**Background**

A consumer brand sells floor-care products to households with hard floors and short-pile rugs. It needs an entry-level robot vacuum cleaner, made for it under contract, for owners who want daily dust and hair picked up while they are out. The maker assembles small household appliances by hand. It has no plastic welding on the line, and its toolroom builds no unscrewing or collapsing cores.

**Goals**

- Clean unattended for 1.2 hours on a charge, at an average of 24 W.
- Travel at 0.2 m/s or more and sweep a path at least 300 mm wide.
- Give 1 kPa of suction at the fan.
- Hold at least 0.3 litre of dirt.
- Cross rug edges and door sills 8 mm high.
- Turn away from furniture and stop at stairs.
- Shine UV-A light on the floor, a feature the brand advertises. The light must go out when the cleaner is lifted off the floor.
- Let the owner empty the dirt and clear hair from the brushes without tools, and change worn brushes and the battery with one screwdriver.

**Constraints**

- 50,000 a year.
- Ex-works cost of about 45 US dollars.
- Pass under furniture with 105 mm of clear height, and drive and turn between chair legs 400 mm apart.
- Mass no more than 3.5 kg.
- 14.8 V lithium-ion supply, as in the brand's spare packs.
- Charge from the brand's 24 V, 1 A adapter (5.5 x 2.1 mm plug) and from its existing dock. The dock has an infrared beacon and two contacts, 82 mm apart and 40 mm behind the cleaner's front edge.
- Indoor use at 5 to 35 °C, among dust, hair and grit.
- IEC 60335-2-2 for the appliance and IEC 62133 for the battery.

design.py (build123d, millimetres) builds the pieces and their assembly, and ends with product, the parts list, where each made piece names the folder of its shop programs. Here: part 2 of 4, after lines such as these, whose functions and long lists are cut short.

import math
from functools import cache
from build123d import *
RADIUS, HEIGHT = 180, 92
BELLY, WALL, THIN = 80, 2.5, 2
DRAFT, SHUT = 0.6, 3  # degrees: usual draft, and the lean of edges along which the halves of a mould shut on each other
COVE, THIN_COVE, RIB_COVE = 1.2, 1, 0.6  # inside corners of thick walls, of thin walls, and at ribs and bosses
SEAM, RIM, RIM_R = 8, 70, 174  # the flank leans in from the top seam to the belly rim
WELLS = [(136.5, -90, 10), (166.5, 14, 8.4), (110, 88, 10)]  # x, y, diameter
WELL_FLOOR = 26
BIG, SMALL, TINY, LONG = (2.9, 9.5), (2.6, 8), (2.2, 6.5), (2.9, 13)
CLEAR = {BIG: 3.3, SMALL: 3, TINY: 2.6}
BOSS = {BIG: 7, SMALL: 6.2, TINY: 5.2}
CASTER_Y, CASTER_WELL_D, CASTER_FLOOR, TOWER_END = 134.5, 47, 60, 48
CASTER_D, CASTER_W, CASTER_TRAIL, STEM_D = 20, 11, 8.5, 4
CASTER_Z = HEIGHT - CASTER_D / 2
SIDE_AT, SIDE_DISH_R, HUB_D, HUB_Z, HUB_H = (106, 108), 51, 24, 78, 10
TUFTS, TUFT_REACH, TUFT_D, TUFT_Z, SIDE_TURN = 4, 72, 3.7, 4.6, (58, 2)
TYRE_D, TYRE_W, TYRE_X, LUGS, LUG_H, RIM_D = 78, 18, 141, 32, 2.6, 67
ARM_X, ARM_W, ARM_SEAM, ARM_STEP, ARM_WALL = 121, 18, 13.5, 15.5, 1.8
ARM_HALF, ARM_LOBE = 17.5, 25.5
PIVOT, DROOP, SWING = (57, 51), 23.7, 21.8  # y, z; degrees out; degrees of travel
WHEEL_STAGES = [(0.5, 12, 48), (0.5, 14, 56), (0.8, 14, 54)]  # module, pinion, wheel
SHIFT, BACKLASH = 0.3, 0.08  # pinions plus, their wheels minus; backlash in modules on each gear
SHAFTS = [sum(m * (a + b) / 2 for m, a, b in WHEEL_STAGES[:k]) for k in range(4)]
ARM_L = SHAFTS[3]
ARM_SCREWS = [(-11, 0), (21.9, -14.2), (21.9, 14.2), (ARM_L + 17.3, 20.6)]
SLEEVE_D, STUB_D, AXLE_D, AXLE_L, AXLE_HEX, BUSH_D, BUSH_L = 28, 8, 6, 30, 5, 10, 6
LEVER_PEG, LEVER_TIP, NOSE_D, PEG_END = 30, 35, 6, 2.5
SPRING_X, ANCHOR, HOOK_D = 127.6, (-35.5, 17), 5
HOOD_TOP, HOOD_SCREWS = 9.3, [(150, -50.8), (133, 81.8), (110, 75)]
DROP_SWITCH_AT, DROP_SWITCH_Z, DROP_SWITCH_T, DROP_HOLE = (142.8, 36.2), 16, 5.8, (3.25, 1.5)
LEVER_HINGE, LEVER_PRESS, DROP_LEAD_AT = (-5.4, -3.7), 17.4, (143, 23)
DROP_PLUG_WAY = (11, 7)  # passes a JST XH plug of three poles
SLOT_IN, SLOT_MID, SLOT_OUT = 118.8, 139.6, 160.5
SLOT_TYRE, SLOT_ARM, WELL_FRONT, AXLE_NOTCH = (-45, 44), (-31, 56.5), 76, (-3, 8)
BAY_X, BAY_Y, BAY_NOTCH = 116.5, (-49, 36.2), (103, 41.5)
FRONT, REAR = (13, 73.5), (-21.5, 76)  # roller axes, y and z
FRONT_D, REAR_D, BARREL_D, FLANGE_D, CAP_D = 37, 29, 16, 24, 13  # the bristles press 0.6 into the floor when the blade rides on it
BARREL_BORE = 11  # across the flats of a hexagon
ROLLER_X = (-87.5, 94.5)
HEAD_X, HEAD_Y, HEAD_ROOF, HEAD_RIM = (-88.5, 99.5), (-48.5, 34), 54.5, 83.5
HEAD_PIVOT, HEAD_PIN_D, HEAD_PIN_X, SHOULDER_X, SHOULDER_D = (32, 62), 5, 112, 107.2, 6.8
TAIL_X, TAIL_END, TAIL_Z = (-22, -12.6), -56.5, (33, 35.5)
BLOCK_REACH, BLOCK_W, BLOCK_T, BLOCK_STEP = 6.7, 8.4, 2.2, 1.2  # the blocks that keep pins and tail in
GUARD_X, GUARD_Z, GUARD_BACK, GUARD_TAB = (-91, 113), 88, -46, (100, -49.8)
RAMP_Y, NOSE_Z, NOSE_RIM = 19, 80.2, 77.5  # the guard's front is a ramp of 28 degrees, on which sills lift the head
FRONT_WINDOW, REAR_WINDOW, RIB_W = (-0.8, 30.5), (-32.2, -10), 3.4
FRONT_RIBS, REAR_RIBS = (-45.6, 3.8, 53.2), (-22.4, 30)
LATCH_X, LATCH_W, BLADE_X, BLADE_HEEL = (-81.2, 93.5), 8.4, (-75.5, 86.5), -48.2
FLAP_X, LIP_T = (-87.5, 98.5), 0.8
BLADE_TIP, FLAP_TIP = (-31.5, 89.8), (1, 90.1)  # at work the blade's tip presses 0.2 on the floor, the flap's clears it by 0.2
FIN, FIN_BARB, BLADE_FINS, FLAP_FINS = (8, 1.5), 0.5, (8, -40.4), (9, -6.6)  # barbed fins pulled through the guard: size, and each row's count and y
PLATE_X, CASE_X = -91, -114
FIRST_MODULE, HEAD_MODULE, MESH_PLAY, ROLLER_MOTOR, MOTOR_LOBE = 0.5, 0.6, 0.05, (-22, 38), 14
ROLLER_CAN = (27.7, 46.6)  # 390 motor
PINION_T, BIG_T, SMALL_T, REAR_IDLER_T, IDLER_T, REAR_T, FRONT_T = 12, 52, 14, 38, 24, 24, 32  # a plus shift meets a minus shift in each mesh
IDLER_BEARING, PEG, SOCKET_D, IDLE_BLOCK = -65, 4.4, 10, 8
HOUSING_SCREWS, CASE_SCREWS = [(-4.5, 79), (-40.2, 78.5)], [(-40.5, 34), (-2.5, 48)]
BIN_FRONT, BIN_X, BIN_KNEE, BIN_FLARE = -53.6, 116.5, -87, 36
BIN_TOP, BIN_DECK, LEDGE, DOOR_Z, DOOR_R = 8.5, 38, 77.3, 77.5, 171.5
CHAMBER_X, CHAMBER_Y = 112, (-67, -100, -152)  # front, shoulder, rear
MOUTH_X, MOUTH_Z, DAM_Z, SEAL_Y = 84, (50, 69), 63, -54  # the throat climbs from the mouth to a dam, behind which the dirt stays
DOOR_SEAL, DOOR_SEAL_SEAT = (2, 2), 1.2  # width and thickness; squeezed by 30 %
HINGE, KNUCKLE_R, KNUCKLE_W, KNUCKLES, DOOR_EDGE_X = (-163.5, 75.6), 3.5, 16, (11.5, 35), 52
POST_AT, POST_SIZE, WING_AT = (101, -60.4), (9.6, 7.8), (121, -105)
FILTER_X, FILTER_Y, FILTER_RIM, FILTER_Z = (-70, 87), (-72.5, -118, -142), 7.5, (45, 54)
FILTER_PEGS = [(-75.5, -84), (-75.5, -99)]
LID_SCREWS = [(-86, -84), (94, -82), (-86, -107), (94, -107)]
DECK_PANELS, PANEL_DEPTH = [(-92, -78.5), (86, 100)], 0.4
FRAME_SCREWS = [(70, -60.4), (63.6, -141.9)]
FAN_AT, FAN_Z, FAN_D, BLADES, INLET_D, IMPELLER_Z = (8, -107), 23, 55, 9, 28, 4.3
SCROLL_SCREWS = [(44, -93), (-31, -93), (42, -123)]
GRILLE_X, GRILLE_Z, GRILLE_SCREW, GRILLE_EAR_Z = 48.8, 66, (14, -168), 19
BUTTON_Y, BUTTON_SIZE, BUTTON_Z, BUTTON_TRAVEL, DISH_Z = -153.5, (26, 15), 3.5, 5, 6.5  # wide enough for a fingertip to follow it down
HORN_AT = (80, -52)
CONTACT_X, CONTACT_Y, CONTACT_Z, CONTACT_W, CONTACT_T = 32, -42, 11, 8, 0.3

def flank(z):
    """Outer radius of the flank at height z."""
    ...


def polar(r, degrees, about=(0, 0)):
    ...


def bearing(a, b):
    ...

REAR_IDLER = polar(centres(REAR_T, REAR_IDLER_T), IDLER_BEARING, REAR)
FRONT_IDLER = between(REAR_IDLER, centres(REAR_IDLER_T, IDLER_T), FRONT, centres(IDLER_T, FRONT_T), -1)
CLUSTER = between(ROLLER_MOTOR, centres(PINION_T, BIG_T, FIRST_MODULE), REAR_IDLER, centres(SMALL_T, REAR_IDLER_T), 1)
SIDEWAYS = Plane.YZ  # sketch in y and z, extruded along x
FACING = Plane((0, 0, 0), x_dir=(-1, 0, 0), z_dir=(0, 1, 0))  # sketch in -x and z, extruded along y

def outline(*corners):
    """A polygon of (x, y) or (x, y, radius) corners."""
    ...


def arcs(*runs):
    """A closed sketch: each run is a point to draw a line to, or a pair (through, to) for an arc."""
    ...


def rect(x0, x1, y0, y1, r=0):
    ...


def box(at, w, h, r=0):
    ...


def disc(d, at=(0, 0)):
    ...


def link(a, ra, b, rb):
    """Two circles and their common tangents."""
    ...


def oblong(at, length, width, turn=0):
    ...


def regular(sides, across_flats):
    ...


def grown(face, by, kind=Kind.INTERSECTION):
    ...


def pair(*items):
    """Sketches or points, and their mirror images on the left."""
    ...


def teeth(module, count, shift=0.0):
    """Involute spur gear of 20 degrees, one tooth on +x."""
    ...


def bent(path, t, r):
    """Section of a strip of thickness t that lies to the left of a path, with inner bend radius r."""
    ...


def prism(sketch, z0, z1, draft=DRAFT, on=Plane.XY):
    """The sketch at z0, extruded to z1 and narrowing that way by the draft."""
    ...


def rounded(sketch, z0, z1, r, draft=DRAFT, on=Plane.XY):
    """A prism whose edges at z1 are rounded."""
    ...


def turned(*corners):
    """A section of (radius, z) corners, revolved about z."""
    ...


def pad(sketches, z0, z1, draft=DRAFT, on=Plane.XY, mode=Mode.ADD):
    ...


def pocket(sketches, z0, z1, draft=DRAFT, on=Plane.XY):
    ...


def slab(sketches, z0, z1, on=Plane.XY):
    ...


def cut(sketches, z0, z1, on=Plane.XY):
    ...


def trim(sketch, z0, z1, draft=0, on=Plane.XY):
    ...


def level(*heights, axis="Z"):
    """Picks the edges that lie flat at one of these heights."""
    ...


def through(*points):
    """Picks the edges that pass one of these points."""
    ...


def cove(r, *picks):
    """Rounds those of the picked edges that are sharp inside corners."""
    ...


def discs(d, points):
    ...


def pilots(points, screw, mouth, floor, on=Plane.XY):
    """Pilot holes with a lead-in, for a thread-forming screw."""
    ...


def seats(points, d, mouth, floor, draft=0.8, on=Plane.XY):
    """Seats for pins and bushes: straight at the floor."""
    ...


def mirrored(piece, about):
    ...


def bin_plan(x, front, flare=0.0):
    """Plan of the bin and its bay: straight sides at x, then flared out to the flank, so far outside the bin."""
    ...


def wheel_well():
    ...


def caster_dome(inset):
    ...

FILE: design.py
def make_caster_body():
    at, floor, hollow = (0, CASTER_TRAIL), CASTER_Z - CASTER_D / 2 - 1, caster_dome(1.8).solid()
    with BuildPart() as p:
        pad(box(at, CASTER_W + 4.6, CASTER_D + 5.4, 2.5), HEIGHT, floor - 1.8)
        pad(box(at, 24, 6.8, 1), HEIGHT, CASTER_Z - 3.3)
        add(caster_dome(0.9), mode=Mode.INTERSECT)
        add(caster_dome(0) - hollow.fillet(0.9, [edge for edge in hollow.edges() if level(BELLY - 1.9)(edge)]))
        pad(disc(8.4), floor - 1, CASTER_FLOOR + 0.1)
        add(rounded(box(at, CASTER_W + 1, CASTER_D + 2, 1.2), HEIGHT, floor, 0.9), mode=Mode.SUBTRACT)
        # Snap seats of the pin
        y = CASTER_TRAIL
        cut(arcs(polar(1.52, 30, (y, CASTER_Z)), (y + 1.32, CASTER_Z + 1.4), (y + 2.6, CASTER_Z + 6), (y - 2.6, CASTER_Z + 6), (y - 1.32, CASTER_Z + 1.4),
                 polar(1.52, 150, (y, CASTER_Z)), ((y, CASTER_Z - 1.52), polar(1.52, 30, (y, CASTER_Z)))), -10.2, 10.2, SIDEWAYS)
        seats([(0, 0)], STEM_D - 0.12, CASTER_FLOOR + 0.1, floor, 0.5)
    return p.part


def make_caster_roller():
    r, half = CASTER_D / 2, CASTER_W / 2
    side = lambda s: [(1.6, s * half), (3.4, s * half), (3.5, s * 1), (r - 2.3, s * 1), (r - 2.2, s * (half - 0.3)), (r - 0.35, s * (half - 0.3), 0.8)]
    with BuildPart() as p:
        add(turned(*side(1), (r, 0), *reversed(side(-1))))
    return p.part


STEM_L, STEM_GROOVE = 25, (1.7, 2.35)  # groove for a DIN 6799 clip of 3.2


def make_caster_stem():
    r, (a, b) = STEM_D / 2, STEM_GROOVE
    with BuildPart() as p:
        add(turned((0, 0), (r - 0.3, 0), (r, 0.3), (r, a), (1.6, a), (1.6, b), (r, b), (r, STEM_L - 0.4), (r - 0.4, STEM_L), (0, STEM_L)))
    return p.part


# Side brushes

def hub_dome(inset):
    r, h = HUB_D / 2 - inset, HUB_H - inset
    return Solid.revolve(Plane.XZ.location * arcs((0, -inset), (r, -inset), (r - 0.1, 2.5), ((0.8 * r, 0.72 * h), (3.6, h)), (0, h)), 360, Axis.Z)


def make_side_hub():
    with BuildPart() as p:
        pad([box((0, 0), HUB_D, 6.4), box((0, 0), 6.4, HUB_D)], HUB_H, 1.4)
        pad(disc(8.6), HUB_H, 0)
        add(hub_dome(0.8), mode=Mode.INTERSECT)
        add(hub_dome(0) - hub_dome(1.6))
        cut(disc(HUB_D + 2), -2, 0)
        pocket(regular(4, 4.25), -0.1, 5.5)
        pocket(disc(5.8), HUB_H + 1, 7)
        cut(disc(CLEAR[TINY]), 0, HUB_H)
        with PolarLocations(0, TUFTS):
            cut(disc(TUFT_D + 0.05, (0, TUFT_Z)), 4.6, HUB_D, SIDEWAYS)
            pocket(disc(2.2, (5.8, 0)), HUB_H, HUB_H - 1.6)
    return p.part


def make_tuft():
    """Nylon filaments from one root; z runs outward from the hub's axis, y toward the floor."""
    root, pitch = HUB_D / 2 + 1, 0.68
    spots = [(0, 0), *[polar(pitch * r, 11 + turn + 60 * k) for r, turn in ((1, 0), (2, 0), (math.sqrt(3), 30)) for k in range(6)]]
    with BuildPart() as p:
        slab(disc(TUFT_D), 4.6, root)
        filaments = []
        for k, (x, y) in enumerate(spots):
            start, tip = Vector(x, y, root - 0.5), Vector(6 * x, 2.2 * y + HEIGHT - HUB_Z - TUFT_Z + 0.5, TUFT_REACH - k % 3)
            filaments.append(Solid.make_cylinder(0.28, (tip - start).length, Plane(start, z_dir=tip - start)))
        add(filaments)
    return p.part


# Wheel modules. The arm's pieces lie with x from pivot to axle, y toward the top, z outward

def arm_plan(inset):
    return [link((0, 0), ARM_HALF - inset, (ARM_L, 0), ARM_HALF - inset), disc(2 * (ARM_LOBE - inset), (ARM_L, 0))]


AT_SHAFT = [(x, 0) for x in SHAFTS]
WHEEL_PINS, WHEEL_MOTOR_SCREWS, LEVER_T = (2, 3), [(0, 8.5), (0, -8.5)], 2.6  # 370 motor: M3 at 17
BUSH_Z = (-0.3, 15.6)
PIN_SEATS = [(-1.2, 15.4), (1, 21.5)]  # floors in case and cover, at least 0.5 further apart than the pin is long


@cache
def make_right_arm_case():
    with BuildPart() as p:
        pad([*arm_plan(0), disc(8.6, ARM_SCREWS[3])], ARM_SEAM, 0)
        # Spring lever with its braced peg, and the nose that presses the drop switch
        slab(link((0, 0), 9, (0, LEVER_TIP), NOSE_D / 2), ARM_SEAM, ARM_SEAM - LEVER_T)
        pad(disc(HOOK_D, (0, LEVER_PEG)), ARM_SEAM - 1, PEG_END)
        pad(rect(-0.9, 0.9, ARM_HALF - 1, LEVER_PEG), ARM_SEAM - 1, 8.2)
        pad(disc(NOSE_D, (0, LEVER_TIP)), ARM_SEAM, ARM_W - 0.5)
        pocket(disc(2.6, (0, LEVER_TIP)), ARM_W - 0.5, ARM_SEAM)
        pilots([(0, LEVER_PEG)], TINY, PEG_END, PEG_END + 8)
        add([rounded(plan, ARM_SEAM, ARM_WALL, ARM_WALL / 2) for plan in arm_plan(ARM_WALL)], mode=Mode.SUBTRACT)
        # Trunnion round the motor
        pad(disc(SLEEVE_D + 4), 0.5, -2.2)
        pad(disc(SLEEVE_D), 0, -6)
        pocket(disc(24.9), -6, 0)
        # Bosses of pins, bush and screws
        slab(disc(5, AT_SHAFT[1]), 1, 2.4)
        pad(disc(4.8, AT_SHAFT[1]), 0.5, -2.2)
        pad(disc(6.4, AT_SHAFT[2]), 1, 6.2)
        pad(disc(BUSH_D + 3.6, AT_SHAFT[3]), 1, BUSH_Z[0] + BUSH_L)
        slab(disc(BUSH_D + 3, AT_SHAFT[3]), 1, -1.6)
        pad(discs(BOSS[TINY] + 0.3, ARM_SCREWS[:3]), 1, ARM_SEAM)
        cove(RIB_COVE, lambda edge: edge.is_closed and level(ARM_WALL)(edge) and edge.radius > 3)
        seats([AT_SHAFT[1]], WHEEL_PINS[0] + 0.02, 2.4, PIN_SEATS[0][0], 2)
        seats([AT_SHAFT[2]], WHEEL_PINS[1] + 0.02, 6.2, PIN_SEATS[1][0], 2)
        seats(AT_SHAFT[3:], BUSH_D - 0.06, BUSH_Z[0] + BUSH_L, BUSH_Z[0], 1)
        cut([disc(6.6), *discs(3.2, WHEEL_MOTOR_SCREWS)], -1, 3)
        pilots(ARM_SCREWS, TINY, ARM_SEAM, ARM_WALL)
    return p.part


def make_left_arm_case():
    return mirrored(make_right_arm_case(), Plane.XZ)


@cache
def make_right_arm_cover():
    inner, nose = ARM_W - ARM_WALL, BUSH_Z[1] + BUSH_L
    with BuildPart() as p:
        pad([*arm_plan(0), disc(8.6, ARM_SCREWS[3])], ARM_SEAM, ARM_STEP, 1)
        pad([*arm_plan(0.25), disc(8.1, ARM_SCREWS[3])], ARM_STEP, ARM_W, 1)
        add([rounded(plan, ARM_SEAM, inner, ARM_WALL / 2) for plan in arm_plan(ARM_WALL)], mode=Mode.SUBTRACT)
        # Outer trunnion, bush boss and labyrinth ring
        slab(disc(STUB_D + 4), inner + 1, ARM_W + 0.5)
        pad(disc(STUB_D), ARM_W, ARM_W + 4.5)
        # Collar that keeps the pinion on its shaft
        pad(disc(7), inner + 1, WHEEL_PINION_Z + WHEEL_PINION_W + 0.7)
        pocket(disc(4.2), WHEEL_PINION_Z + WHEEL_PINION_W, ARM_W + 2.8)
        pad(disc(BUSH_D + 3.8, AT_SHAFT[3]), inner + 1, nose)
        slab(disc(BUSH_D + 3.6, AT_SHAFT[3]), inner + 1, BUSH_Z[1])
        slab(disc(21.4, AT_SHAFT[3]) - disc(19, AT_SHAFT[3]), ARM_W - 0.5, ARM_W + 3)
        pad(disc(5.2, AT_SHAFT[1]), inner + 1, 10.4)
        slab([disc(6.4, AT_SHAFT[2])], inner + 1, inner - 0.2)
        pad(disc(6.4, AT_SHAFT[2]), inner + 1, PIN_SEATS[1][1] + 1.1)
        slab(discs(6.2, ARM_SCREWS[:3]), inner + 1, ARM_SEAM)
        seats([AT_SHAFT[1]], WHEEL_PINS[0] + 0.02, 10.4, PIN_SEATS[0][1], 0.6)
        seats([AT_SHAFT[2]], WHEEL_PINS[1] + 0.02, inner - 0.2, PIN_SEATS[1][1], 0.6)
        seats(AT_SHAFT[3:], BUSH_D - 0.06, nose, BUSH_Z[1], 1)
        pocket(discs(4.6, ARM_SCREWS), ARM_W + 1, ARM_SEAM + 2)
        cut(discs(CLEAR[TINY], ARM_SCREWS), ARM_SEAM, ARM_W)
    return p.part


def make_left_arm_cover():
    return mirrored(make_right_arm_cover(), Plane.XZ)


WHEEL_PINION_W, WHEEL_PINION_Z = 4, 2.2
SMALL_SHAFT, SHAFT_FLAT, NYLON_FIT = 2, 0.5, 0.06  # motor shaft of 2 mm, 1.5 across its flat


def flatted_bore():
    return disc(SMALL_SHAFT - NYLON_FIT) - rect(SHAFT_FLAT, 2, -2, 2)


def make_wheel_pinion():
    with BuildPart() as p:
        slab(teeth(*WHEEL_STAGES[0][:2], SHIFT), 0, WHEEL_PINION_W)
        cut(flatted_bore(), 0, WHEEL_PINION_W)
        pocket(disc(SMALL_SHAFT + 0.6), WHEEL_PINION_W, WHEEL_PINION_W - 0.3, 45)
    return p.part


def cluster(big, small, widths, pin):
    """A wheel and a pinion in one; each is (module, teeth)."""
    with BuildPart() as p:
        slab(teeth(*big, -SHIFT), 0, widths[0])
        # Web thinned between hub and rim
        cut(disc(big[0] * (big[1] - 9)) - disc(small[0] * (small[1] + 3)), widths[0] - 1.2, widths[0])
        slab(teeth(*small, SHIFT), widths[0], sum(widths))
        cut(disc(pin + 0.1), 0, sum(widths))
    return p.part


def make_first_gear():
    return cluster(WHEEL_STAGES[0][::2], WHEEL_STAGES[1][:2], (3, 4.6), WHEEL_PINS[0])


def make_second_gear():
    return cluster(WHEEL_STAGES[1][::2], WHEEL_STAGES[2][:2], (3.2, 6.2), WHEEL_PINS[1])


def make_axle_gear():
    module, _, count = WHEEL_STAGES[2]
    with BuildPart() as p:
        slab(teeth(module, count, -SHIFT), 4.6, 9.4)
        cut(disc(module * count - 7.5), 6.6, 10)
        pad(disc(AXLE_D + 5.4), 5.5, 0)
        slab(disc(AXLE_D + 5.4), 5.5, 9.6)
        with PolarLocations(0, 6):
            slab(rect(5, module * count / 2 - 3, -0.7, 0.7), 6, 9)
        cut(disc(AXLE_D - 0.12), 0, 10)
    return p.part


AXLE_KNURL, AXLE_FLATS = (6, 15.2), 22.9


def make_axle():
    r = AXLE_D / 2 - 0.02
    with BuildPart() as p:
        add(turned((0, 0), (r - 0.4, 0), (r, 0.4), (r, AXLE_FLATS), (0, AXLE_FLATS)))
        slab(Rot(0, 0, 30) * regular(6, AXLE_HEX), AXLE_FLATS, AXLE_L)
        add(turned((0, AXLE_L - 10.2), (1.25, AXLE_L - 9.5), (1.25, AXLE_L - 7.5), (1.5, AXLE_L - 7.5), (1.5, AXLE_L), (0, AXLE_L)), mode=Mode.SUBTRACT)
    return p.part


WEB_Z = ARM_X + AXLE_L - TYRE_X


def wheel_rim():
    r, mid = RIM_D / 2, TYRE_W / 2
    return turned((0, 0), (r - 0.15, 0), (r, mid - 1.5), (r + 0.8, mid - 1.2), (r + 0.85, mid),
                  (r + 0.8, mid + 1.2), (r, mid + 1.5), (r - 0.15, TYRE_W), (0, TYRE_W))


def make_wheel():
    nose = ARM_X + AXLE_FLATS - TYRE_X
    with BuildPart() as p:
        add(wheel_rim())
        pocket(disc(RIM_D - 4), 0, WEB_Z)
        pocket(disc(RIM_D - 4), TYRE_W, WEB_Z + THIN)
        cove(THIN_COVE, level(WEB_Z, WEB_Z + THIN))
        # Hub, labyrinth ring and spokes
        pad(disc(25.6), WEB_Z, 0)
        pocket(disc(23), 0, WEB_Z)
        pad(disc(11), WEB_Z, nose)
        pad(disc(14), WEB_Z + 1, TYRE_W - 1)
        pocket(disc(10.6), TYRE_W, WEB_Z + THIN)
        cove(RIB_COVE, level(WEB_Z, WEB_Z + THIN))
        with PolarLocations(0, 6):
            pad(rect(12, RIM_D / 2 - 1.2, -0.75, 0.75), WEB_Z + 0.5, 4)
            pad(rect(6, RIM_D / 2 - 1.2, -0.75, 0.75), WEB_Z + 1, TYRE_W - 1.5)
        pocket(Rot(0, 0, 30) * regular(6, AXLE_HEX + 0.2), nose, WEB_Z)
        cut(disc(3.2), 0, TYRE_W)
    return p.part


def make_tyre():
    tip, root, step = TYRE_D / 2, TYRE_D / 2 - LUG_H, 360 / LUGS
    row = lambda turn: outline(*[polar(r, turn + (k + f) * step) for k in range(LUGS) for r, f in ((root, -0.3), (tip, -0.15), (tip, 0.15), (root, 0.3))])
    with BuildPart() as p:
        pad(row(0), TYRE_W / 2, 0, 1.5)
        pad(row(step / 2), TYRE_W / 2, TYRE_W, 1.5)
        add(wheel_rim(), mode=Mode.SUBTRACT)
    return p.part


FELT = (16, AXLE_D, 1.8)


def make_felt_seal():
    with BuildPart() as p:
        with BuildSketch():
            Circle(FELT[0] / 2)
            Circle(FELT[1] / 2, mode=Mode.SUBTRACT)
        extrude(amount=FELT[2])
    return p.part


def on_arm(x, y, degrees=DROOP):
    """Where a point of the arm lies in y and z."""
    c, s = math.cos(math.radians(degrees)), math.sin(math.radians(degrees))
    return (PIVOT[0] - x * c - y * s, PIVOT[1] + x * s - y * c)


def hood_form():
    return prism(grown(wheel_well(), 2.35), PIVOT[1], HOOD_TOP)


def hood_reliefs():
    """Open toward the bay's wall, round the screw well and over the arm's trunnions."""
    return [
        prism(rect(90, SLOT_IN + 0.2, -60, BAY_NOTCH[1] + 1.4), HOOD_TOP + THIN, PIVOT[1] + 1, -SHUT),
        prism(box(WELLS[1][:2], 14.4, 12.2), WELL_FLOOR - 0.5, PIVOT[1] + 1, -SHUT),
        prism(disc(SLEEVE_D + 0.3, PIVOT), 90, ARM_X, 0, SIDEWAYS), prism(disc(STUB_D + 0.3, PIVOT), SLOT_MID - 1, RADIUS, 0, SIDEWAYS)]


@cache
def make_right_hood():
    roof, (x, y) = HOOD_TOP + THIN, DROP_SWITCH_AT
    lever_x, axle, tip = ARM_X + ARM_SEAM, on_arm(ARM_L, 0, DROOP - SWING), on_arm(0, LEVER_TIP)
    with BuildPart() as p:
        add(hood_form())
        slab([link(at, 4.2, to, 4.2) for at, to in zip(HOOD_SCREWS, [(150, -45), (133, 76), (119, 72)])], PIVOT[1], PIVOT[1] - WALL)
        pocket(grown(wheel_well(), 0.3), PIVOT[1], roof)
        cove(THIN_COVE, level(roof), through((SLOT_MID + 2.1, SLOT_TYRE[1] + 2.1, WELL_FLOOR), (SLOT_IN, WELL_FRONT, WELL_FLOOR)))
        add(hood_reliefs(), mode=Mode.SUBTRACT)
        # Stops of the arm
        stop = tip[0] - NOSE_D / 2 + 0.05
        pad(rect(lever_x - LEVER_T, lever_x - 0.2, stop - 10, stop), roof - 0.5, tip[1] + 2)
        pad(box((lever_x - 0.8, axle[0]), 2.6, 14), roof - 0.5, axle[1] - ARM_LOBE)
        cove(RIB_COVE, lambda edge: level(roof)(edge) and abs((edge @ 0.5).X - lever_x) < LEVER_T + 0.1)
        # Posts of the switch, with its peg and screw hole, and the way out for its plug
        peg, screw = [(x + s * DROP_HOLE[0], y - DROP_HOLE[1]) for s in (-1, 1)]
        pad([disc(3.6, peg), disc(5, screw), box((x, peg[1]), 2 * DROP_HOLE[0], 1.4)], roof - 0.5, DROP_SWITCH_Z)
        slab(disc(1.9, peg), DROP_SWITCH_Z, DROP_SWITCH_Z + 2.8)
        pocket(disc(2.2, screw), HOOD_TOP, DROP_SWITCH_Z, -DRAFT)
        cut(box(DROP_LEAD_AT, *DROP_PLUG_WAY, 1), HOOD_TOP, roof)
        cut(discs(CLEAR[BIG], HOOD_SCREWS), PIVOT[1] - 3, PIVOT[1])
    return p.part


def make_left_hood():
    return mirrored(make_right_hood(), Plane.YZ)


# Brush head

MOUTH_Y, OUTLET_X, OUTLET_Z, BACK_TOP = -46.6, MOUTH_X - 1, (HEAD_ROOF, 66), 41  # back wall with the outlet to the bin
BARB_Z, HOOK_Z, KEY_NOTCH = 81.4, 73.5, (-34, -29.5, 80.5)  # where the guard's latches, hooks and keys take hold
BLEED_SLOTS = [box((PLATE_X + 8 + 7.5 * k, ROLLER_MOTOR[0]), 1.3, 12) for k in range(5)]


def head_room(z1=HEAD_RIM + 0.1):
    trough = outline((HEAD_Y[1] - 1.8, z1), (HEAD_Y[1] - 2.15, HEAD_ROOF, 18.4), (MOUTH_Y + 0.35, HEAD_ROOF), (MOUTH_Y, z1))
    return prism(trough, -120, 120, 0, SIDEWAYS) & prism(rect(*HEAD_X, -70, 50), HEAD_RIM + 0.1, 40)


def head_rim(gap, z):
    """From the housing's rim, which falls toward the front, to the height z."""
    rim, nose = HEAD_RIM + gap, NOSE_RIM + gap
    return outline((-70, rim), (RAMP_Y + 1, rim), (FRONT_WINDOW[1] - 0.5, nose), (70, nose), (70, z), (-70, z))


def back_windows():
    latches = [rect(-x - LATCH_W / 2 - 0.5, -x + LATCH_W / 2 + 0.5, BARB_Z - 3, BARB_Z + 0.1) for x in LATCH_X]
    return [prism(s, HEAD_Y[0] - 1, MOUTH_Y + 0.5, 0, FACING) for s in (rect(-OUTLET_X, OUTLET_X, *OUTLET_Z), *latches)]


def hook_windows():
    return [prism(rect(-x - 2.8, -x + 2.8, HOOK_Z - 3.5, HOOK_Z + 0.25), HEAD_Y[1] - 3, HEAD_Y[1] + 20, 0, FACING) for x in FRONT_RIBS[::2]]


def key_notch():
    return rect(KEY_NOTCH[0] - 0.1, KEY_NOTCH[1] + 0.5, KEY_NOTCH[2] - 0.3, HEAD_RIM + 1)


def head_end_holes():
    return [*discs(SOCKET_D + 0.6, [FRONT, REAR]), *discs(CLEAR[BIG], HOUSING_SCREWS)]


def make_head_housing():
    back, front = HEAD_Y
    right, top = HEAD_X[1] + WALL, HEAD_ROOF - THIN
    notch = lambda y, half, z, r=0: outline((y - half, z, r), (y + half, z, r), (y + half + 0.2, HEAD_RIM + 1), (y - half - 0.2, HEAD_RIM + 1))
    with BuildPart() as p:
        slab(outline((front + 0.15, HEAD_RIM), (front - 0.2, top, 20.4), (back, top), (back, HEAD_RIM)), PLATE_X, right, SIDEWAYS)
        slab(outline((front + 0.1, HEAD_RIM), (front - 0.2, top), (10, top), (10, HEAD_RIM)), HEAD_X[1] + 0.4, right, SIDEWAYS)
        add(head_room(), mode=Mode.SUBTRACT)
        cove(THIN_COVE, through(*[(x, y, z) for x in HEAD_X for y, z in ((0, HEAD_ROOF), (MOUTH_Y, HOOK_Z))]))
        cut(head_rim(0, HEIGHT), PLATE_X - 1, right + 1, SIDEWAYS)
        # The back wall runs on past the roof, so that the bin's seal stays on it as the head floats
        wall = outline((back, top), (back, TAIL_Z[0]), (MOUTH_Y + 0.1, TAIL_Z[0]), (MOUTH_Y + 0.35, top))
        for span, end in (((PLATE_X + 0.5, -PLATE_X), BACK_TOP), (TAIL_X, TAIL_Z[0])):
            add(prism(wall, PLATE_X, right, 0, SIDEWAYS) & prism(rect(*span, -60, 0), top, end))
        cove(THIN_COVE, through((0, MOUTH_Y, top)))
        add(back_windows(), mode=Mode.SUBTRACT)
        # Braced tail, which ends the float at the rear
        tail = outline((MOUTH_Y, TAIL_Z[0]), (MOUTH_Y, TAIL_Z[1]), (TAIL_END, TAIL_Z[1] - 0.1), (TAIL_END, TAIL_Z[0]))
        slab(tail, TAIL_X[0] + 0.25, TAIL_X[1] - 0.25, SIDEWAYS)
        middle = sum(TAIL_X) / 2
        brace = prism(outline((MOUTH_Y, top), (MOUTH_Y, TAIL_Z[0]), (MOUTH_Y + 1, TAIL_Z[0]), (MOUTH_Y + 8, top)), *TAIL_X, 0, SIDEWAYS)
        add(brace & prism(box((middle, MOUTH_Y), 1.7, 20), top, TAIL_Z[0]))
        # Pivot pin
        pad(disc(SHOULDER_D, HEAD_PIVOT), right - 1.2, SHOULDER_X, DRAFT, SIDEWAYS)
        pad(disc(HEAD_PIN_D, HEAD_PIVOT), SHOULDER_X, HEAD_PIN_X, DRAFT, SIDEWAYS)
        pocket(disc(2, HEAD_PIVOT), HEAD_PIN_X, right + 1, DRAFT, SIDEWAYS)
        # The fan draws cooling air round the motor through slots in the roof; a saddle carries the motor's tail
        cut(BLEED_SLOTS, top - 1, HEAD_ROOF + 1)
        saddle = prism(box((PLATE_X + 43, ROLLER_MOTOR[0]), 1.6, 16), top, top - 3)
        add(saddle - prism(disc(ROLLER_CAN[0] + 0.1, ROLLER_MOTOR), PLATE_X, 0, 0, SIDEWAYS))
        # Seats of the idle blocks and the guard's keys, and ways for the screwdriver
        cut([notch(y, IDLE_BLOCK / 2 + 0.1, z - IDLE_BLOCK / 2 - 0.05) for y, z in (FRONT, REAR)] + [notch(y, 3.4, z - 3.5, 3.3) for y, z in HOUSING_SCREWS],
            HEAD_X[1] - 1, right + 1, SIDEWAYS)
        cut(key_notch(), PLATE_X - 1, right + 1, SIDEWAYS)
        cut(head_end_holes(), PLATE_X - 1, HEAD_X[0] + 1, SIDEWAYS)
        add(hook_windows(), mode=Mode.SUBTRACT)
    return p.part


def gear_case_plan(inset):
    tip = lambda module, count: module * (count + 2) / 2 + 2.7 - inset
    web = outline(FRONT, HOUSING_SCREWS[0], HOUSING_SCREWS[1], CASE_SCREWS[0], ROLLER_MOTOR, CASE_SCREWS[1], FRONT_IDLER)
    lobes = [(FRONT, FRONT_T), (REAR, REAR_T), (FRONT_IDLER, IDLER_T + 1)]
    return [grown(web, 4.6 - inset, Kind.ARC), *[disc(2 * tip(HEAD_MODULE, count), at) for at, count in lobes], disc(2 * tip(FIRST_MODULE, BIG_T), CLUSTER),
            disc(2 * (MOTOR_LOBE - inset), ROLLER_MOTOR), disc(14 - 2 * inset, (HOUSING_SCREWS[1][0] + 2.2, HOUSING_SCREWS[1][1] - 0.5))]


SEAM_X, GEAR_X, GEAR_W = PLATE_X - THIN, -96.2, 4
ROLLER_MOTOR_SCREWS = [polar(8, way, ROLLER_MOTOR) for way in (10, 190)]  # 390 motor: M2.5 at 16
ROLLER_BUSH = (13, SOCKET_D, 5)
GEAR_PINS = [FRONT_IDLER, REAR_IDLER, CLUSTER]  # each is held by plate and case


def make_gear_plate():
    with BuildPart() as p:
        pad(gear_case_plan(0), PLATE_X, SEAM_X, 2, SIDEWAYS)
        pad([*discs(ROLLER_BUSH[0] + 2.5, [FRONT, REAR]), *discs(6.4, GEAR_PINS)], SEAM_X, GEAR_X + 0.2, 2, SIDEWAYS)
        seats([FRONT, REAR], ROLLER_BUSH[0] - 0.06, GEAR_X + 0.2, PLATE_X, 6, SIDEWAYS)
        seats(GEAR_PINS, 3.02, GEAR_X + 0.2, PLATE_X - 1, 3, SIDEWAYS)
        cut([disc(10.2, ROLLER_MOTOR), *discs(2.7, ROLLER_MOTOR_SCREWS), *discs(CLEAR[BIG], HOUSING_SCREWS), *discs(CLEAR[SMALL], CASE_SCREWS)],
            PLATE_X, SEAM_X, SIDEWAYS)
    return p.part


def make_gear_case():
    floor, beside, past = CASE_X + THIN, GEAR_X - GEAR_W - 0.2, GEAR_X - 2 * GEAR_W - 0.5
    with BuildPart() as p:
        pad(gear_case_plan(0), SEAM_X, CASE_X, DRAFT, SIDEWAYS)
        # Pivot pin on a cored lug
        toward = lambda r: polar(r, bearing(FRONT, HEAD_PIVOT), FRONT)
        pad(link(toward(10), 5.6, HEAD_PIVOT, SHOULDER_D / 2 + 0.1), SEAM_X, -SHOULDER_X, DRAFT, SIDEWAYS)
        pad(disc(HEAD_PIN_D, HEAD_PIVOT), -SHOULDER_X, -HEAD_PIN_X, DRAFT, SIDEWAYS)
        pocket(link(toward(15.8), 2.6, HEAD_PIVOT, 1.6), SEAM_X, THIN - SHOULDER_X, DRAFT, SIDEWAYS)
        pocket(disc(2, HEAD_PIVOT), THIN - SHOULDER_X, 1.8 - HEAD_PIN_X, DRAFT, SIDEWAYS)
        add([rounded(plan, SEAM_X, floor, THIN_COVE, DRAFT, SIDEWAYS) for plan in gear_case_plan(THIN)], mode=Mode.SUBTRACT)
        pad(discs(BOSS[SMALL], HOUSING_SCREWS + CASE_SCREWS), floor - 1, SEAM_X, DRAFT, SIDEWAYS)
        pad(discs(6.2, [FRONT, REAR, FRONT_IDLER]), floor - 1, beside, DRAFT, SIDEWAYS)
        pad(discs(6.2, [CLUSTER, REAR_IDLER]), floor - 1, past, DRAFT, SIDEWAYS)
        # The cluster's wheel passes close by the rear idler's pin, so only a spacer behind the pin reaches that idler
        spacer = Pos(*REAR_IDLER) * Rot(0, 0, bearing(CLUSTER, REAR_IDLER)) * rect(2.1, 3.9, -3, 3)
        pad(spacer, floor - 1, beside, DRAFT, SIDEWAYS)
        seats([FRONT, REAR], 2.95, beside, floor + 0.5, 0.5, SIDEWAYS)
        seats([FRONT_IDLER], 3.02, beside, floor - 0.5, on=SIDEWAYS)
        seats([CLUSTER, REAR_IDLER], 3.02, past, floor - 0.5, on=SIDEWAYS)
        pilots(HOUSING_SCREWS, BIG, SEAM_X, floor, SIDEWAYS)
        pilots(CASE_SCREWS, SMALL, SEAM_X, floor, SIDEWAYS)
    return p.part


ROLLER_PINION_W, ROLLER_SHAFT, PINION_FIT, PINION_LEAD = 4.6, 3.175, 0.025, 0.4  # motor shaft of 1/8 inch, and what its knurl adds


def make_roller_pinion():
    r, width = ROLLER_SHAFT / 2, ROLLER_PINION_W
    with BuildPart() as p:
        slab(teeth(FIRST_MODULE, PINION_T, SHIFT), 0, width)
        add(turned((0, 0), (r, 0), (r, width - PINION_LEAD), (r + PINION_LEAD, width), (0, width)), mode=Mode.SUBTRACT)
    return p.part


def make_cluster_gear():
    return cluster((FIRST_MODULE, BIG_T), (HEAD_MODULE, SMALL_T), (GEAR_W - 0.2, GEAR_W + 0.5), 3)


def idler_gear(count, shift, hub):
    with BuildPart() as p:
        slab(teeth(HEAD_MODULE, count, shift), 0, GEAR_W)
        cut(disc(3.1), 0, GEAR_W)
        # Web thinned between hub and rim; it holds grease
        cut(disc(HEAD_MODULE * (count - 7)) - disc(hub), 0, 1.6)
    return p.part


def make_idler():
    return idler_gear(IDLER_T, SHIFT, 6.4)


def make_rear_idler():
    return idler_gear(REAR_IDLER_T, -SHIFT, 8.4)


def roller_gear(count, shift):
    end = HEAD_X[0] - 0.4 - GEAR_X + GEAR_W
    with BuildPart() as p:
        slab(teeth(HEAD_MODULE, count, shift), 0, GEAR_W)
        pad(disc(SOCKET_D - 0.06), GEAR_W, end)
        pocket(regular(4, PEG + 0.3), end, GEAR_W + 0.6)
        cut(disc(3.1), 0, GEAR_W - 0.6)
        # Web thinned between hub and rim, but for one spoke that takes the gate
        pocket(disc(HEAD_MODULE * (count - 6)) - disc(6.2) - rect(0, 12, -1, 1), 0, 1.6, 0)
    return p.part


def make_front_roller_gear():
    return roller_gear(FRONT_T, -SHIFT)


def make_rear_roller_gear():
    return roller_gear(REAR_T, SHIFT)

def make_pivot_block():
    """Closes a slot of the chassis; its step lies in the slot and keeps it from turning."""
    with BuildPart() as p:
        slab(rect(-BLOCK_W / 2, BLOCK_W / 2, -BLOCK_REACH - 4.4, 2.6, 1), 0, BLOCK_T)
        pad(box((0, -BLOCK_REACH), BLOCK_W - 0.4, HEAD_PIN_D + 0.1), 0, -BLOCK_STEP, 10)
        cut(disc(CLEAR[SMALL] - 0.2), 0, BLOCK_T)
    return p.part


def make_idle_block():
    with BuildPart() as p:
        pad(regular(4, IDLE_BLOCK), 0, IDLE_BLOCK)
        cut(disc(3.15), 0, IDLE_BLOCK - 1.6)
    return p.part


def ramp(inset, top, r):
    return (HEAD_Y[1] - inset, 70), (HEAD_Y[1] - 0.12 - inset, NOSE_Z - 0.6 * inset, r - inset), (RAMP_Y - inset / 4, top - inset, 4 * r - inset)


def guard_section(inset):
    return outline(*ramp(inset, GUARD_Z, 2.5), (-33, GUARD_Z - inset), (GUARD_BACK + 0.2 + inset, GUARD_Z - 1.5 - inset, 2.2 - inset), (GUARD_BACK + inset, 70))


def cap_section(inset):
    top = GUARD_Z + 0.5
    return outline(*ramp(inset, top, 4), (-22.5, top - inset, 9 - inset), (-28.5, top - 2.1 - inset, 4 + inset),
                   (GUARD_BACK + 0.2 + inset, top - 2.1 - inset, 3 - inset), (GUARD_BACK + inset, 70))


U_BOTTOM, U_LEG, U_ROOT, U_Y, BARB, HOOK_BARB = 60, 2, 2.9, (-46.45, -34.3), 0.85, 1.4  # thin sprung leg, stout fixed one


def latch_gap():
    (back, front), z = U_Y, U_BOTTOM + U_ROOT
    return outline((back + U_LEG - 0.25, GUARD_Z + 1), (back + U_LEG + 1, z, 2.5),
                   (front - U_ROOT - 0.2, z, 2.5), (front - U_ROOT + 0.1, GUARD_Z + 1))


def latch_width(x):
    """A latch narrows toward its bend, since the mould shuts along its sides."""
    return prism(box((x, -40), LATCH_W, 30), GUARD_Z, U_BOTTOM - 1, SHUT)


GUARD_SEAT, GUARD_SKIRT, HOOK_Y = HEAD_RIM + 0.2, NOSE_RIM + 0.2, HEAD_Y[1] - 2.05


def under_guard():
    return prism(head_rim(0.2, 70), -120, 120, 0, SIDEWAYS) & prism(rect(-130, HEAD_X[1] + WALL + 0.4, -80, 80), GUARD_SEAT, 70, -SHUT)


def fin_places(span, row):
    count, y = row
    pitch = (span[1] - span[0] - FIN[0] - 8) / (count - 1)
    return [(sum(span) / 2 + (k - (count - 1) / 2) * pitch, y) for k in range(count)]


def make_guard():
    seat, skirt, cap = GUARD_SEAT, GUARD_SKIRT, HEAD_X[1]
    back, front = U_Y
    with BuildPart() as p:
        slab(guard_section(0), GUARD_X[0] - 1, cap, SIDEWAYS)
        add(prism(cap_section(0), cap - 1, GUARD_X[1] + 1, 0, SIDEWAYS) & prism(rect(cap, 130, -60, 60), 70, 95, 0))
        trim(rect(*GUARD_X, -60, 60), skirt, 95, DRAFT)
        cut(guard_section(THIN), HEAD_X[0], cap, SIDEWAYS)
        add(prism(cap_section(THIN), cap, 120, 0, SIDEWAYS) & prism(rect(cap + 2.3, GUARD_X[1] - THIN, -60, 60), skirt - 1, 95), mode=Mode.SUBTRACT)
        cove(0.8, lambda edge: (edge @ 0.5).X > GUARD_X[1] - WALL)
        add(under_guard(), mode=Mode.SUBTRACT)
        # Finger tab
        slab(box((sum(BLADE_X) / 2, GUARD_TAB[1] + 2.7), GUARD_TAB[0], 5.4, 2.5), seat, seat + 1.5)
        # Keys in the housing's ends and a rib on its back wall take the floor's push, so that it can't draw the hooks
        pad([rect(*span, *KEY_NOTCH[:2]) for span in ((GUARD_X[0] + 0.2, HEAD_X[0] - 0.05), (cap + 0.1, cap + 2.1))], seat + 0.5, KEY_NOTCH[2])
        pad(rect(*BLADE_X, MOUTH_Y + 0.2, GUARD_BACK + 1.8), seat + 0.5, seat - 4)
        # Windows between the ribs
        for (y0, y1), ribs in ((FRONT_WINDOW, FRONT_RIBS), (REAR_WINDOW, REAR_RIBS)):
            edges = [HEAD_X[0] + 1 - RIB_W / 2, *ribs, cap - 0.6 + RIB_W / 2]
            cut([rect(a + RIB_W / 2, b - RIB_W / 2, y0, y1, 0.8) for a, b in zip(edges, edges[1:])], skirt + 1, GUARD_Z + 2)
        # Rib that stiffens the bar under the blade, and slots for the fins of blade and flap
        pad(rect(HEAD_X[0] - 1, cap + 1, front - U_ROOT + 0.1, front - 0.4), GUARD_Z - 1, seat)
        cut([box(at, FIN[0] + 0.4, FIN[1] + 0.1) for at in fin_places(BLADE_X, BLADE_FINS) + fin_places(FLAP_X, FLAP_FINS)], seat, GUARD_Z + 1)
        # Ribs that trap the idle blocks
        for y, z in (FRONT, REAR):
            pad(rect(cap + 3.5, GUARD_X[1] - 1, y - 0.9, y + 0.9), GUARD_Z - 0.6, z + IDLE_BLOCK / 2 + 0.1)
            pad(rect(cap + IDLE_BLOCK - 0.4, GUARD_X[1] - 2.6, y - 0.85, y + 0.85), z + 5, z)
        # Front hooks
        y = HOOK_Y
        for x in FRONT_RIBS[::2]:
            hook = outline((y - 1.45, NOSE_Z), (y - 1.3, HOOK_Z - 2.6), (y - 0.2, HOOK_Z - 2.6),
                           (y + HOOK_BARB, HOOK_Z - 0.8), (y + HOOK_BARB, HOOK_Z), (y, HOOK_Z), (y, NOSE_Z))
            add(prism(hook, x - 3, x + 3, 0, SIDEWAYS) & prism(box((x, y), 4.6, 10), NOSE_Z, 70))
        # Two U latches, each with a rib on its fixed leg
        latch = outline((front + 0.1, GUARD_Z - 1), (front - 0.2, U_BOTTOM, 5), (back + 1.4, U_BOTTOM, 4.5),
                        (back + 0.1, BARB_Z - 2.6), (back - BARB - 0.1, BARB_Z - 0.5), (back - BARB - 0.1, BARB_Z),
                        (back, BARB_Z), (back + 0.15, GUARD_Z - 1), (back + 4, GUARD_Z - 1))
        for x in LATCH_X:
            cut(rect(x - LATCH_W / 2 - 1.2, x + LATCH_W / 2 + 1.2, -50, front - U_ROOT), seat - 1, GUARD_Z + 1)
            tongue = prism(latch, x - 6, x + 6, 0, SIDEWAYS) & latch_width(x)
            add(tongue - prism(latch_gap(), x - 6, x + 6, 0, SIDEWAYS))
            pad(box((x, front - U_ROOT - 0.5), 1.5, 3), U_BOTTOM + U_ROOT - 0.5, GUARD_Z - 2.5)
    return p.part


def fins(span, row, under):
    """Barbed fins that are pulled through the guard until they catch at the height under."""
    y, half = row[1], FIN[1] / 2
    flank = lambda s: [(y + s * half, GUARD_Z + 0.2), (y + s * half, under), (y + s * (half + FIN_BARB), under), (y + s * (half - 0.3), under - 2)]
    for x, _ in fin_places(span, row):
        slab(outline(*flank(1), *reversed(flank(-1))), x - FIN[0] / 2, x + FIN[0] / 2, SIDEWAYS)


def guard_slope(y):
    return GUARD_Z - 1.5 * (-33 - y) / (-33 - GUARD_BACK - 0.2)


def blade_underside():
    y, z = BLADE_TIP
    return [(BLADE_HEEL, GUARD_Z - 2.6), (BLADE_HEEL + 1, GUARD_Z - 2.6), *[(at, guard_slope(at)) for at in (GUARD_BACK, -37.5)], (y + 0.1, z - 0.5)]


def make_blade():
    top, length = GUARD_Z + LIP_T, BLADE_X[1] - BLADE_X[0]
    with BuildPart() as p:
        slab(arcs(*blade_underside(), BLADE_TIP, (-38, top - 0.1), ((-44, top - 0.9), (BLADE_HEEL, GUARD_Z - 1.8))), *BLADE_X, SIDEWAYS)
        # Three slits let the lip follow the floor
        cut([box((BLADE_X[0] + k * length / 4, BLADE_TIP[0]), 0.9, 5) for k in (1, 2, 3)], GUARD_Z - 1, HEIGHT)
        fins(BLADE_X, BLADE_FINS, guard_slope(BLADE_FINS[1] - FIN[1]) - THIN - 0.2)
    return p.part


def flap_underside():
    y, z = FLAP_TIP
    return [(REAR_WINDOW[1] + 0.8, GUARD_Z), (-4.4, GUARD_Z), (y + 0.15, z - 0.5)]


def make_flap():
    with BuildPart() as p:
        slab(outline(*flap_underside(), FLAP_TIP, (-5, GUARD_Z + LIP_T + 0.3, 6), (REAR_WINDOW[1] + 0.8, GUARD_Z + LIP_T)), *FLAP_X, SIDEWAYS)
        fins(FLAP_X, FLAP_FINS, GUARD_Z - THIN)
    return p.part


# Rollers: z along the roller, from the driven end

ROLLER_L, PEG_L, NOSE_L, PLUG_L, CAP_L = ROLLER_X[1] - ROLLER_X[0], 5.6, 4, 6, (15, 12.5)
WIRE_D, WIRE_R, HALF_TURNS = 2, 1.38, 23
STEM_END_D, STEM_END_Z = 4.9, 2.2
TANG, TANG_Z = (4.2, WIRE_D), 6.7  # both wires lie straight in a slot of the drive cap


def front_cap():
    slab(disc(FLANGE_D), 0, THIN)
    slab(regular(6, BARREL_BORE + 0.08), THIN, THIN + PLUG_L)
    pocket(disc(BARREL_BORE - 2.6), THIN + PLUG_L, THIN)


def drive_peg():
    pad(regular(4, PEG), 0, -PEG_L)


def idle_nose(depth):
    pad(disc(6.2), 0, -NOSE_L)
    seats([(0, 0)], 2.97, -NOSE_L, depth)


def make_front_drive_cap():
    with BuildPart() as p:
        front_cap()
        drive_peg()
        pad(disc(5.6), THIN - 1, THIN + 4)
        cut(disc(2.95), 1, THIN + 5)
    return p.part


def make_front_idle_cap():
    with BuildPart() as p:
        front_cap()
        idle_nose(THIN)
    return p.part


def rear_cap(length, floor):
    pad(disc(CAP_D + 1.2), 0, 1.5, 1)
    pad(disc(CAP_D), 1.5, length, 1)
    seats([(0, 0)], STEM_END_D - 0.05, length, floor)


def make_rear_drive_cap():
    with BuildPart() as p:
        rear_cap(CAP_L[0], TANG_Z)
        pocket(box((0, 0), TANG[0] + 0.15, TANG[1] + 0.15), TANG_Z, STEM_END_Z)
        drive_peg()
    return p.part


def make_rear_idle_cap():
    with BuildPart() as p:
        rear_cap(CAP_L[1], STEM_END_Z)
        idle_nose(0.8)
    return p.part


ROLLER_PIN = (3, 10)  # knurled where the idle cap grips it


def make_roller_pin():
    return dowel(*ROLLER_PIN)


def make_brush_barrel():
    """A tube with four helical rows of tufts, left bare under the guard's ribs."""
    with BuildPart() as p:
        slab(disc(BARREL_D) - regular(6, BARREL_BORE), THIN, ROLLER_L - THIN)
        tufts = []
        for k in range(37):
            z = 10 + k * 4.5
            if min(abs(z + ROLLER_X[0] - x) for x in FRONT_RIBS) > 4.6:
                ways = [Vector(*polar(1, 90 * row + 15 + 1.5 * abs(z - ROLLER_L / 2))) for row in range(4)]
                tufts += [Solid.make_cone(1.2, 2.1, FRONT_D / 2 - 7.3, Plane(w * 7.1 + Vector(0, 0, z), x_dir=(0, 0, 1), z_dir=w)) for w in ways]
        add(tufts)
    return p.part


WIRE_Z = (CAP_L[0] - 0.5, ROLLER_L - CAP_L[1] + 0.5)
TWIST = 2 * (WIRE_Z[1] - WIRE_Z[0]) / HALF_TURNS


def make_twisted_stem():
    a, b = WIRE_Z
    with BuildPart() as p:
        slab(box((0, 0), *TANG), STEM_END_Z + 0.3, TANG_Z)
        slab(disc(STEM_END_D), TANG_Z, a)
        slab(disc(STEM_END_D), b, ROLLER_L - STEM_END_Z)
        wire = Solid.extrude_linear_with_rotation(disc(WIRE_D, (0, WIRE_R)), (0, 0, 0), (0, 0, TWIST / 2), 180)
        add([Pos(0, 0, a + k * TWIST / 2) * Rot(0, 0, turn) * wire for k in range(HALF_TURNS) for turn in (0, 180)])
    return p.part


def make_spiral_bristles():
    """Bristles caught between the two wires, cropped under the guard's ribs."""
    a, b = WIRE_Z
    step = TWIST / 16
    with BuildPart() as p:
        slab(disc(0.4), a, b)
        rows = []
        for k in range(1, int((b - a) / step) - 1):
            z = a + (k + 0.5) * step
            r = 9.3 if min(abs(z + ROLLER_X[0] - x) for x in REAR_RIBS) < 2.8 else REAR_D / 2 - 0.1
            row = outline((-r, -r / 11), (-1.6, -0.25), (1.6, -0.25), (r, -r / 11), (r, r / 11), (1.6, 0.25), (-1.6, 0.25), (-r, r / 11))
            rows.append(Rot(0, 0, 360 * (z - a) / TWIST) * prism(row, z - 0.35, z + 0.35, 0))
        add(rows)
    return p.part


# Dustbin

def chamber(out=0.0):
    front, shoulder, rear = CHAMBER_Y
    return arcs((CHAMBER_X + out, front + out), (-CHAMBER_X - out, front + out), (-CHAMBER_X - out, shoulder - 0.45 * out),
                ((0, rear - out), (CHAMBER_X + out, shoulder - 0.45 * out)))


def bin_outline(radius, front):
    return (bin_plan(BIN_X, front) & disc(2 * radius)).faces()[0]


def wing_wells(out):
    return pair(oblong(WING_AT, 9 + 2 * out, 6 + 2 * out, BIN_FLARE - 90))


def frame_form():
    return [prism(chamber(THIN), LEDGE, BIN_DECK + THIN), prism(rect(-MOUTH_X - THIN, MOUTH_X + THIN, -70, BIN_FRONT), LEDGE, MOUTH_Z[0] - THIN)]


def throat():
    """The way from the mouth over the dam, and the flat seat of the seal round the mouth."""
    (roof, floor), wall = MOUTH_Z, CHAMBER_Y[0]
    section = outline((SEAL_Y, roof), (SEAL_Y, floor), (SEAL_Y - 3.2, floor - 0.05), (wall, DAM_Z), (wall - 1, DAM_Z), (wall - 1, roof + 0.15))
    way = prism(section, -100, 100, 0, SIDEWAYS) & prism(rect(-MOUTH_X, MOUTH_X, 0, 90), SEAL_Y, wall - 1, DRAFT, FACING)
    return way.fuse(prism(rect(-MOUTH_X - 3, MOUTH_X + 3, roof - 3, floor + THIN), SEAL_Y, 0, 0, FACING))


def under_throat():
    floor, wall = MOUTH_Z[1] + THIN, CHAMBER_Y[0] + THIN
    section = outline((0, LEDGE + 1), (0, floor), (SEAL_Y - 3.8, floor), (wall + 0.1, DAM_Z + 3.5, THIN_COVE), (wall, LEDGE + 1))
    return prism(section, -100, 100, 0, SIDEWAYS) & prism(rect(-MOUTH_X, MOUTH_X, -80, 10), LEDGE + 1, DAM_Z, SHUT)


WALL_FLANGE = 72


def make_bin_frame():
    floor, under, seat = BIN_DECK + THIN, LEDGE - THIN, LEDGE - DOOR_SEAL_SEAT
    with BuildPart() as p:
        add(frame_form())
        cove(THIN_COVE, lambda edge: True)
        slab([bin_outline(DOOR_R - 2.3, BIN_FRONT) - rect(-DOOR_EDGE_X - 2, DOOR_EDGE_X + 2, -180, HINGE[0] + 5),
              *pair(rect(BIN_X - 3, BIN_X + 3.1, BIN_KNEE + 1, BIN_FRONT - 1, 0.4))], LEDGE, under)
        pad(chamber(DOOR_SEAL[0] + 1.4), LEDGE, seat - 1.6)
        cove(THIN_COVE, level(seat - 1.6))
        pad(wing_wells(1.6), LEDGE - 1, WALL_FLANGE)
        # Bosses for the deck
        pad(discs(BOSS[SMALL], pair(FRAME_SCREWS[0])), MOUTH_Z[0] - 1, floor)
        cove(RIB_COVE, lambda edge: edge.is_closed and level(MOUTH_Z[0] - THIN)(edge))
        pad(discs(BOSS[BIG], pair(FRAME_SCREWS[1])), LEDGE - 1, floor)
        pocket(chamber(), LEDGE, floor - 1)
        cove(THIN_COVE, through(*pair((CHAMBER_X, CHAMBER_Y[0], DAM_Z))))
        cut(chamber(DOOR_SEAL[0] + 0.1), seat, LEDGE)
        add([throat(), under_throat()], mode=Mode.SUBTRACT)
        pocket(wing_wells(0), LEDGE, WALL_FLANGE + 1.4)
        cut([*pair(box(POST_AT, POST_SIZE[0] + 0.1, POST_SIZE[1] + 0.1, 1)), *discs(CLEAR[SMALL], pair(WING_AT))], WALL_FLANGE - 1, LEDGE)
        pocket(discs(2.4, pair(FRAME_SCREWS[1])), LEDGE, floor + 27.5)
        pilots(pair(FRAME_SCREWS[0]), BIG, floor, MOUTH_Z[0] - 1.5)
        pilots(pair(FRAME_SCREWS[1]), BIG, floor, floor + 26)
    return p.part


DOOR_SEAL_Y = (CHAMBER_Y[0] + CHAMBER_Y[2]) / 2


def door_seal_plan():
    return Pos(0, -DOOR_SEAL_Y) * (chamber(DOOR_SEAL[0]) - chamber())


def make_door_seal():
    with BuildPart() as p:
        slab(door_seal_plan(), 0, DOOR_SEAL[1])
    return p.part


THROAT_FLAP = (15, 0.5)  # free length and thickness; shut, it laps the dam by 2


def make_throat_flap():
    """Cut from flat sheet and glued to the chamber's wall above the throat; drawn as the draught holds it open."""
    (length, t), lean = THROAT_FLAP, math.tan(math.radians(DRAFT))
    top, bend = [(CHAMBER_Y[0] - (LEDGE - z) * lean - 0.02, z) for z in (BIN_DECK + 4, MOUTH_Z[0])]
    with BuildPart() as p:
        slab(bent([top, bend, polar(length, 106, bend)], t, 1), -MOUTH_X - 2, MOUTH_X + 2, SIDEWAYS)
    return p.part


def filter_plan(inset=0.0):
    (x0, x1), (front, shoulder, rear) = FILTER_X, FILTER_Y
    return arcs((x1 - inset, front - inset), (x0 + inset, front - inset), (x0 + inset, shoulder + 0.55 * inset),
                (((x0 + x1) / 2, rear + inset), (x1 - inset, shoulder + 0.55 * inset)))


PLATE_Z, PLATE_SCREW_Y, SKIRT_Y = 14.4, -70, CHAMBER_Y[0] + 1.7  # bin contacts


def deck_panels():
    return [prism(rect(*span, -112, -78, 1), BIN_DECK + THIN + 1, BIN_DECK + THIN - PANEL_DEPTH) for span in DECK_PANELS]


def make_bin_deck():
    floor, lid, x = BIN_DECK + THIN, BIN_TOP + THIN, CHAMBER_X + 1.7
    with BuildPart() as p:
        slab([chamber(1.7), *discs(8.4, pair(*FRAME_SCREWS)), *pair(box((FRAME_SCREWS[0][0], CHAMBER_Y[0] + 3), 8.4, 7.2)),
              *pair(box((POST_AT[0], POST_AT[1] - 1.5), POST_SIZE[0] + 3, POST_SIZE[1] + 4, 1))], BIN_DECK, floor)
        # Skirt of the fan room, with seats for the contact plates
        pad(outline((x, -88), (x, SKIRT_Y), (-x, SKIRT_Y), (-x, -88), (2.3 - x, -88), (2.3 - x, SKIRT_Y - 2.3), (x - 2.3, SKIRT_Y - 2.3), (x - 2.3, -88)),
            BIN_DECK, lid)
        cove(THIN_COVE, through((0, SKIRT_Y - 2.3, BIN_DECK), *pair((x - 2.3, -80, BIN_DECK), (x - 2.3, SKIRT_Y - 2.3, FAN_Z))))
        pad(discs(BOSS[TINY] + 0.6, pair((CONTACT_X, PLATE_SCREW_Y))), BIN_DECK, PLATE_Z)
        pocket(pair(box((CONTACT_X, SKIRT_Y), CONTACT_W + 2.6, 8)), lid - 1, PLATE_Z)
        pilots(pair((CONTACT_X, PLATE_SCREW_Y)), TINY, PLATE_Z, PLATE_Z + 19)
        # Horns that bear on the top's rails, so that the bin doesn't sag behind its own
        horn_x, horn_y = HORN_AT
        pad(pair(rect(horn_x - 1.25, horn_x + 1.25, SKIRT_Y - 1.2, horn_y - 1), rect(horn_x - 4, horn_x + 4, horn_y - 2.5, horn_y)), floor, BIN_TOP)
        cove(THIN_COVE, through(*pair((horn_x - 1.1, SKIRT_Y, FAN_Z), (horn_x + 1.1, SKIRT_Y, FAN_Z))))
        cut(rect(-x, x, SKIRT_Y - 5, SKIRT_Y + 0.3), BIN_TOP - 1, lid)
        # Seat and pegs of the filter
        pad(filter_plan(3.5), floor, FILTER_Z[0])
        pocket(filter_plan(5.6), FILTER_Z[0] - 3, floor)
        cut(filter_plan(5.55), FILTER_Z[0] - 3, FILTER_Z[0])
        pad(discs(3.3, FILTER_PEGS), floor, FILTER_Z[1])
        pad(discs(BOSS[SMALL], SCROLL_SCREWS), floor, FILTER_Z[0] + 0.5)
        cove(THIN_COVE, level(floor))
        # Sunk panels round the lid's screws
        add(deck_panels(), mode=Mode.SUBTRACT)
        # Posts that locate the door
        pad(pair(box(POST_AT, *POST_SIZE, 1.4)), floor, DOOR_Z + THIN)
        pocket(pair(box(POST_AT, POST_SIZE[0] - 3.6, POST_SIZE[1] - 3.4, 0.8)), DOOR_Z + THIN, floor + 7.5)
        cut([disc(INLET_D, FAN_AT), *discs(CLEAR[BIG], LID_SCREWS + pair(*FRAME_SCREWS))], BIN_DECK, floor)
        pilots(pair(POST_AT), SMALL, BIN_DECK, floor + 6)
        pilots(SCROLL_SCREWS, SMALL, BIN_DECK, FILTER_Z[0] - 0.4)
    return p.part


def flank_band(outer, inner, z0, z1):
    return turned((flank(z0) - inner, z0), (flank(z0) - outer, z0), (flank(z1) - outer, z1), (flank(z1) - inner, z1))


def wall_form(inset):
    top = BIN_TOP + 0.3 - inset
    return turned((0, top), (flank(top) - inset, top), (flank(RIM - 1) - inset, RIM - 1 - inset / 3),
                  (RIM_R - 2 - inset * 0.6, WALL_FLANGE - inset * 0.9), (0, WALL_FLANGE - inset * 0.9))


HINGE_PIN = (3, 40)  # knurled at its outer end


def make_hinge_pin():
    return dowel(*HINGE_PIN)


def grille_opening():
    return prism(rect(-GRILLE_X - 0.2, GRILLE_X + 0.2, -200, -160), GRILLE_Z + 0.3, 0, -DRAFT)


def bin_sides():
    return prism(bin_plan(BIN_X, -70), WALL_FLANGE + 1, 0)


def make_bin_wall():
    y, z = HINGE
    knuckles = prism(outline((y - KNUCKLE_R - 0.1, RIM), (y + KNUCKLE_R + 0.1, RIM), (y + KNUCKLE_R, z + KNUCKLE_R, KNUCKLE_R - 0.1),
        (y - KNUCKLE_R, z + KNUCKLE_R, KNUCKLE_R - 0.1)), -60, 60, 0, SIDEWAYS)
    with BuildPart() as p:
        # Returns along the flare
        pad(pair(Pos(BIN_X, BIN_KNEE) * Rot(0, 0, BIN_FLARE - 90) * rect(-4, 50, -2.9, 2)), WALL_FLANGE, BIN_TOP + THIN + 0.2)
        add(wall_form(1.1), mode=Mode.INTERSECT)
        add(wall_form(0) - wall_form(2.2))
        add(bin_sides(), mode=Mode.INTERSECT)
        pocket(rect(-200, 200, BIN_KNEE - 1, 200), WALL_FLANGE + 1, 0, -DRAFT)
        cove(THIN_COVE, lambda edge: abs((edge % 0.5).Z) > 0.9)
        pad(discs(BOSS[SMALL], pair(WING_AT)), RIM + 1, RIM - 6)
        pocket([chamber(2.6), *discs(BOSS[BIG] + 1.2, pair(FRAME_SCREWS[1]))], WALL_FLANGE + 1, BIN_TOP, -DRAFT)
        add(grille_opening(), mode=Mode.SUBTRACT)
        add([knuckles & prism(s, RIM + 0.6, z + 5) for s in pair(*[box((x, y), KNUCKLE_W, 20) for x in KNUCKLES])])
        cut(disc(HINGE_PIN[0] + 0.2, HINGE), -60, 60, SIDEWAYS)
        pilots(pair(WING_AT), SMALL, WALL_FLANGE, RIM - 5.1)
    return p.part


SLEEVE_Z = 16


def make_bin_lid():
    inner, button = BIN_TOP + THIN, (0, BUTTON_Y)
    with BuildPart() as p:
        slab(bin_outline(flank(inner) - 2.5, SKIRT_Y), BIN_TOP, inner)
        pad(discs(8.2, LID_SCREWS), inner, BIN_DECK)
        pad(discs(BOSS[SMALL], pair(GRILLE_SCREW)), inner, GRILLE_EAR_Z)
        pad(box(button, BUTTON_SIZE[0] + 4, BUTTON_SIZE[1] + 4, 3), inner, SLEEVE_Z)
        cove(THIN_COVE, level(inner))
        pad([rect(x - 0.7, x + 0.7, -158, -74) for x in (-56, 62)], inner, inner + 5)
        pocket(discs(4.6, LID_SCREWS), BIN_TOP, BIN_DECK - 11)
        pocket(box(button, BUTTON_SIZE[0] + 0.5, BUTTON_SIZE[1] + 0.5, 1.6), SLEEVE_Z, BIN_TOP)
        # Cooling hole behind the fan's motor
        cut(disc(32, FAN_AT), BIN_TOP, inner)
        pilots(LID_SCREWS, BIG, BIN_DECK, BIN_DECK - 9.6)
        pilots(pair(GRILLE_SCREW), SMALL, GRILLE_EAR_Z, inner)
    return p.part


def finger_cups(out):
    return pair(outline((24 - out, 15 - out, 1 + out), (44 + out, 15 - out, 8 + out), (44 + out, 32 + out, 8 + out), (24 - out, 32 + out, 1 + out)))
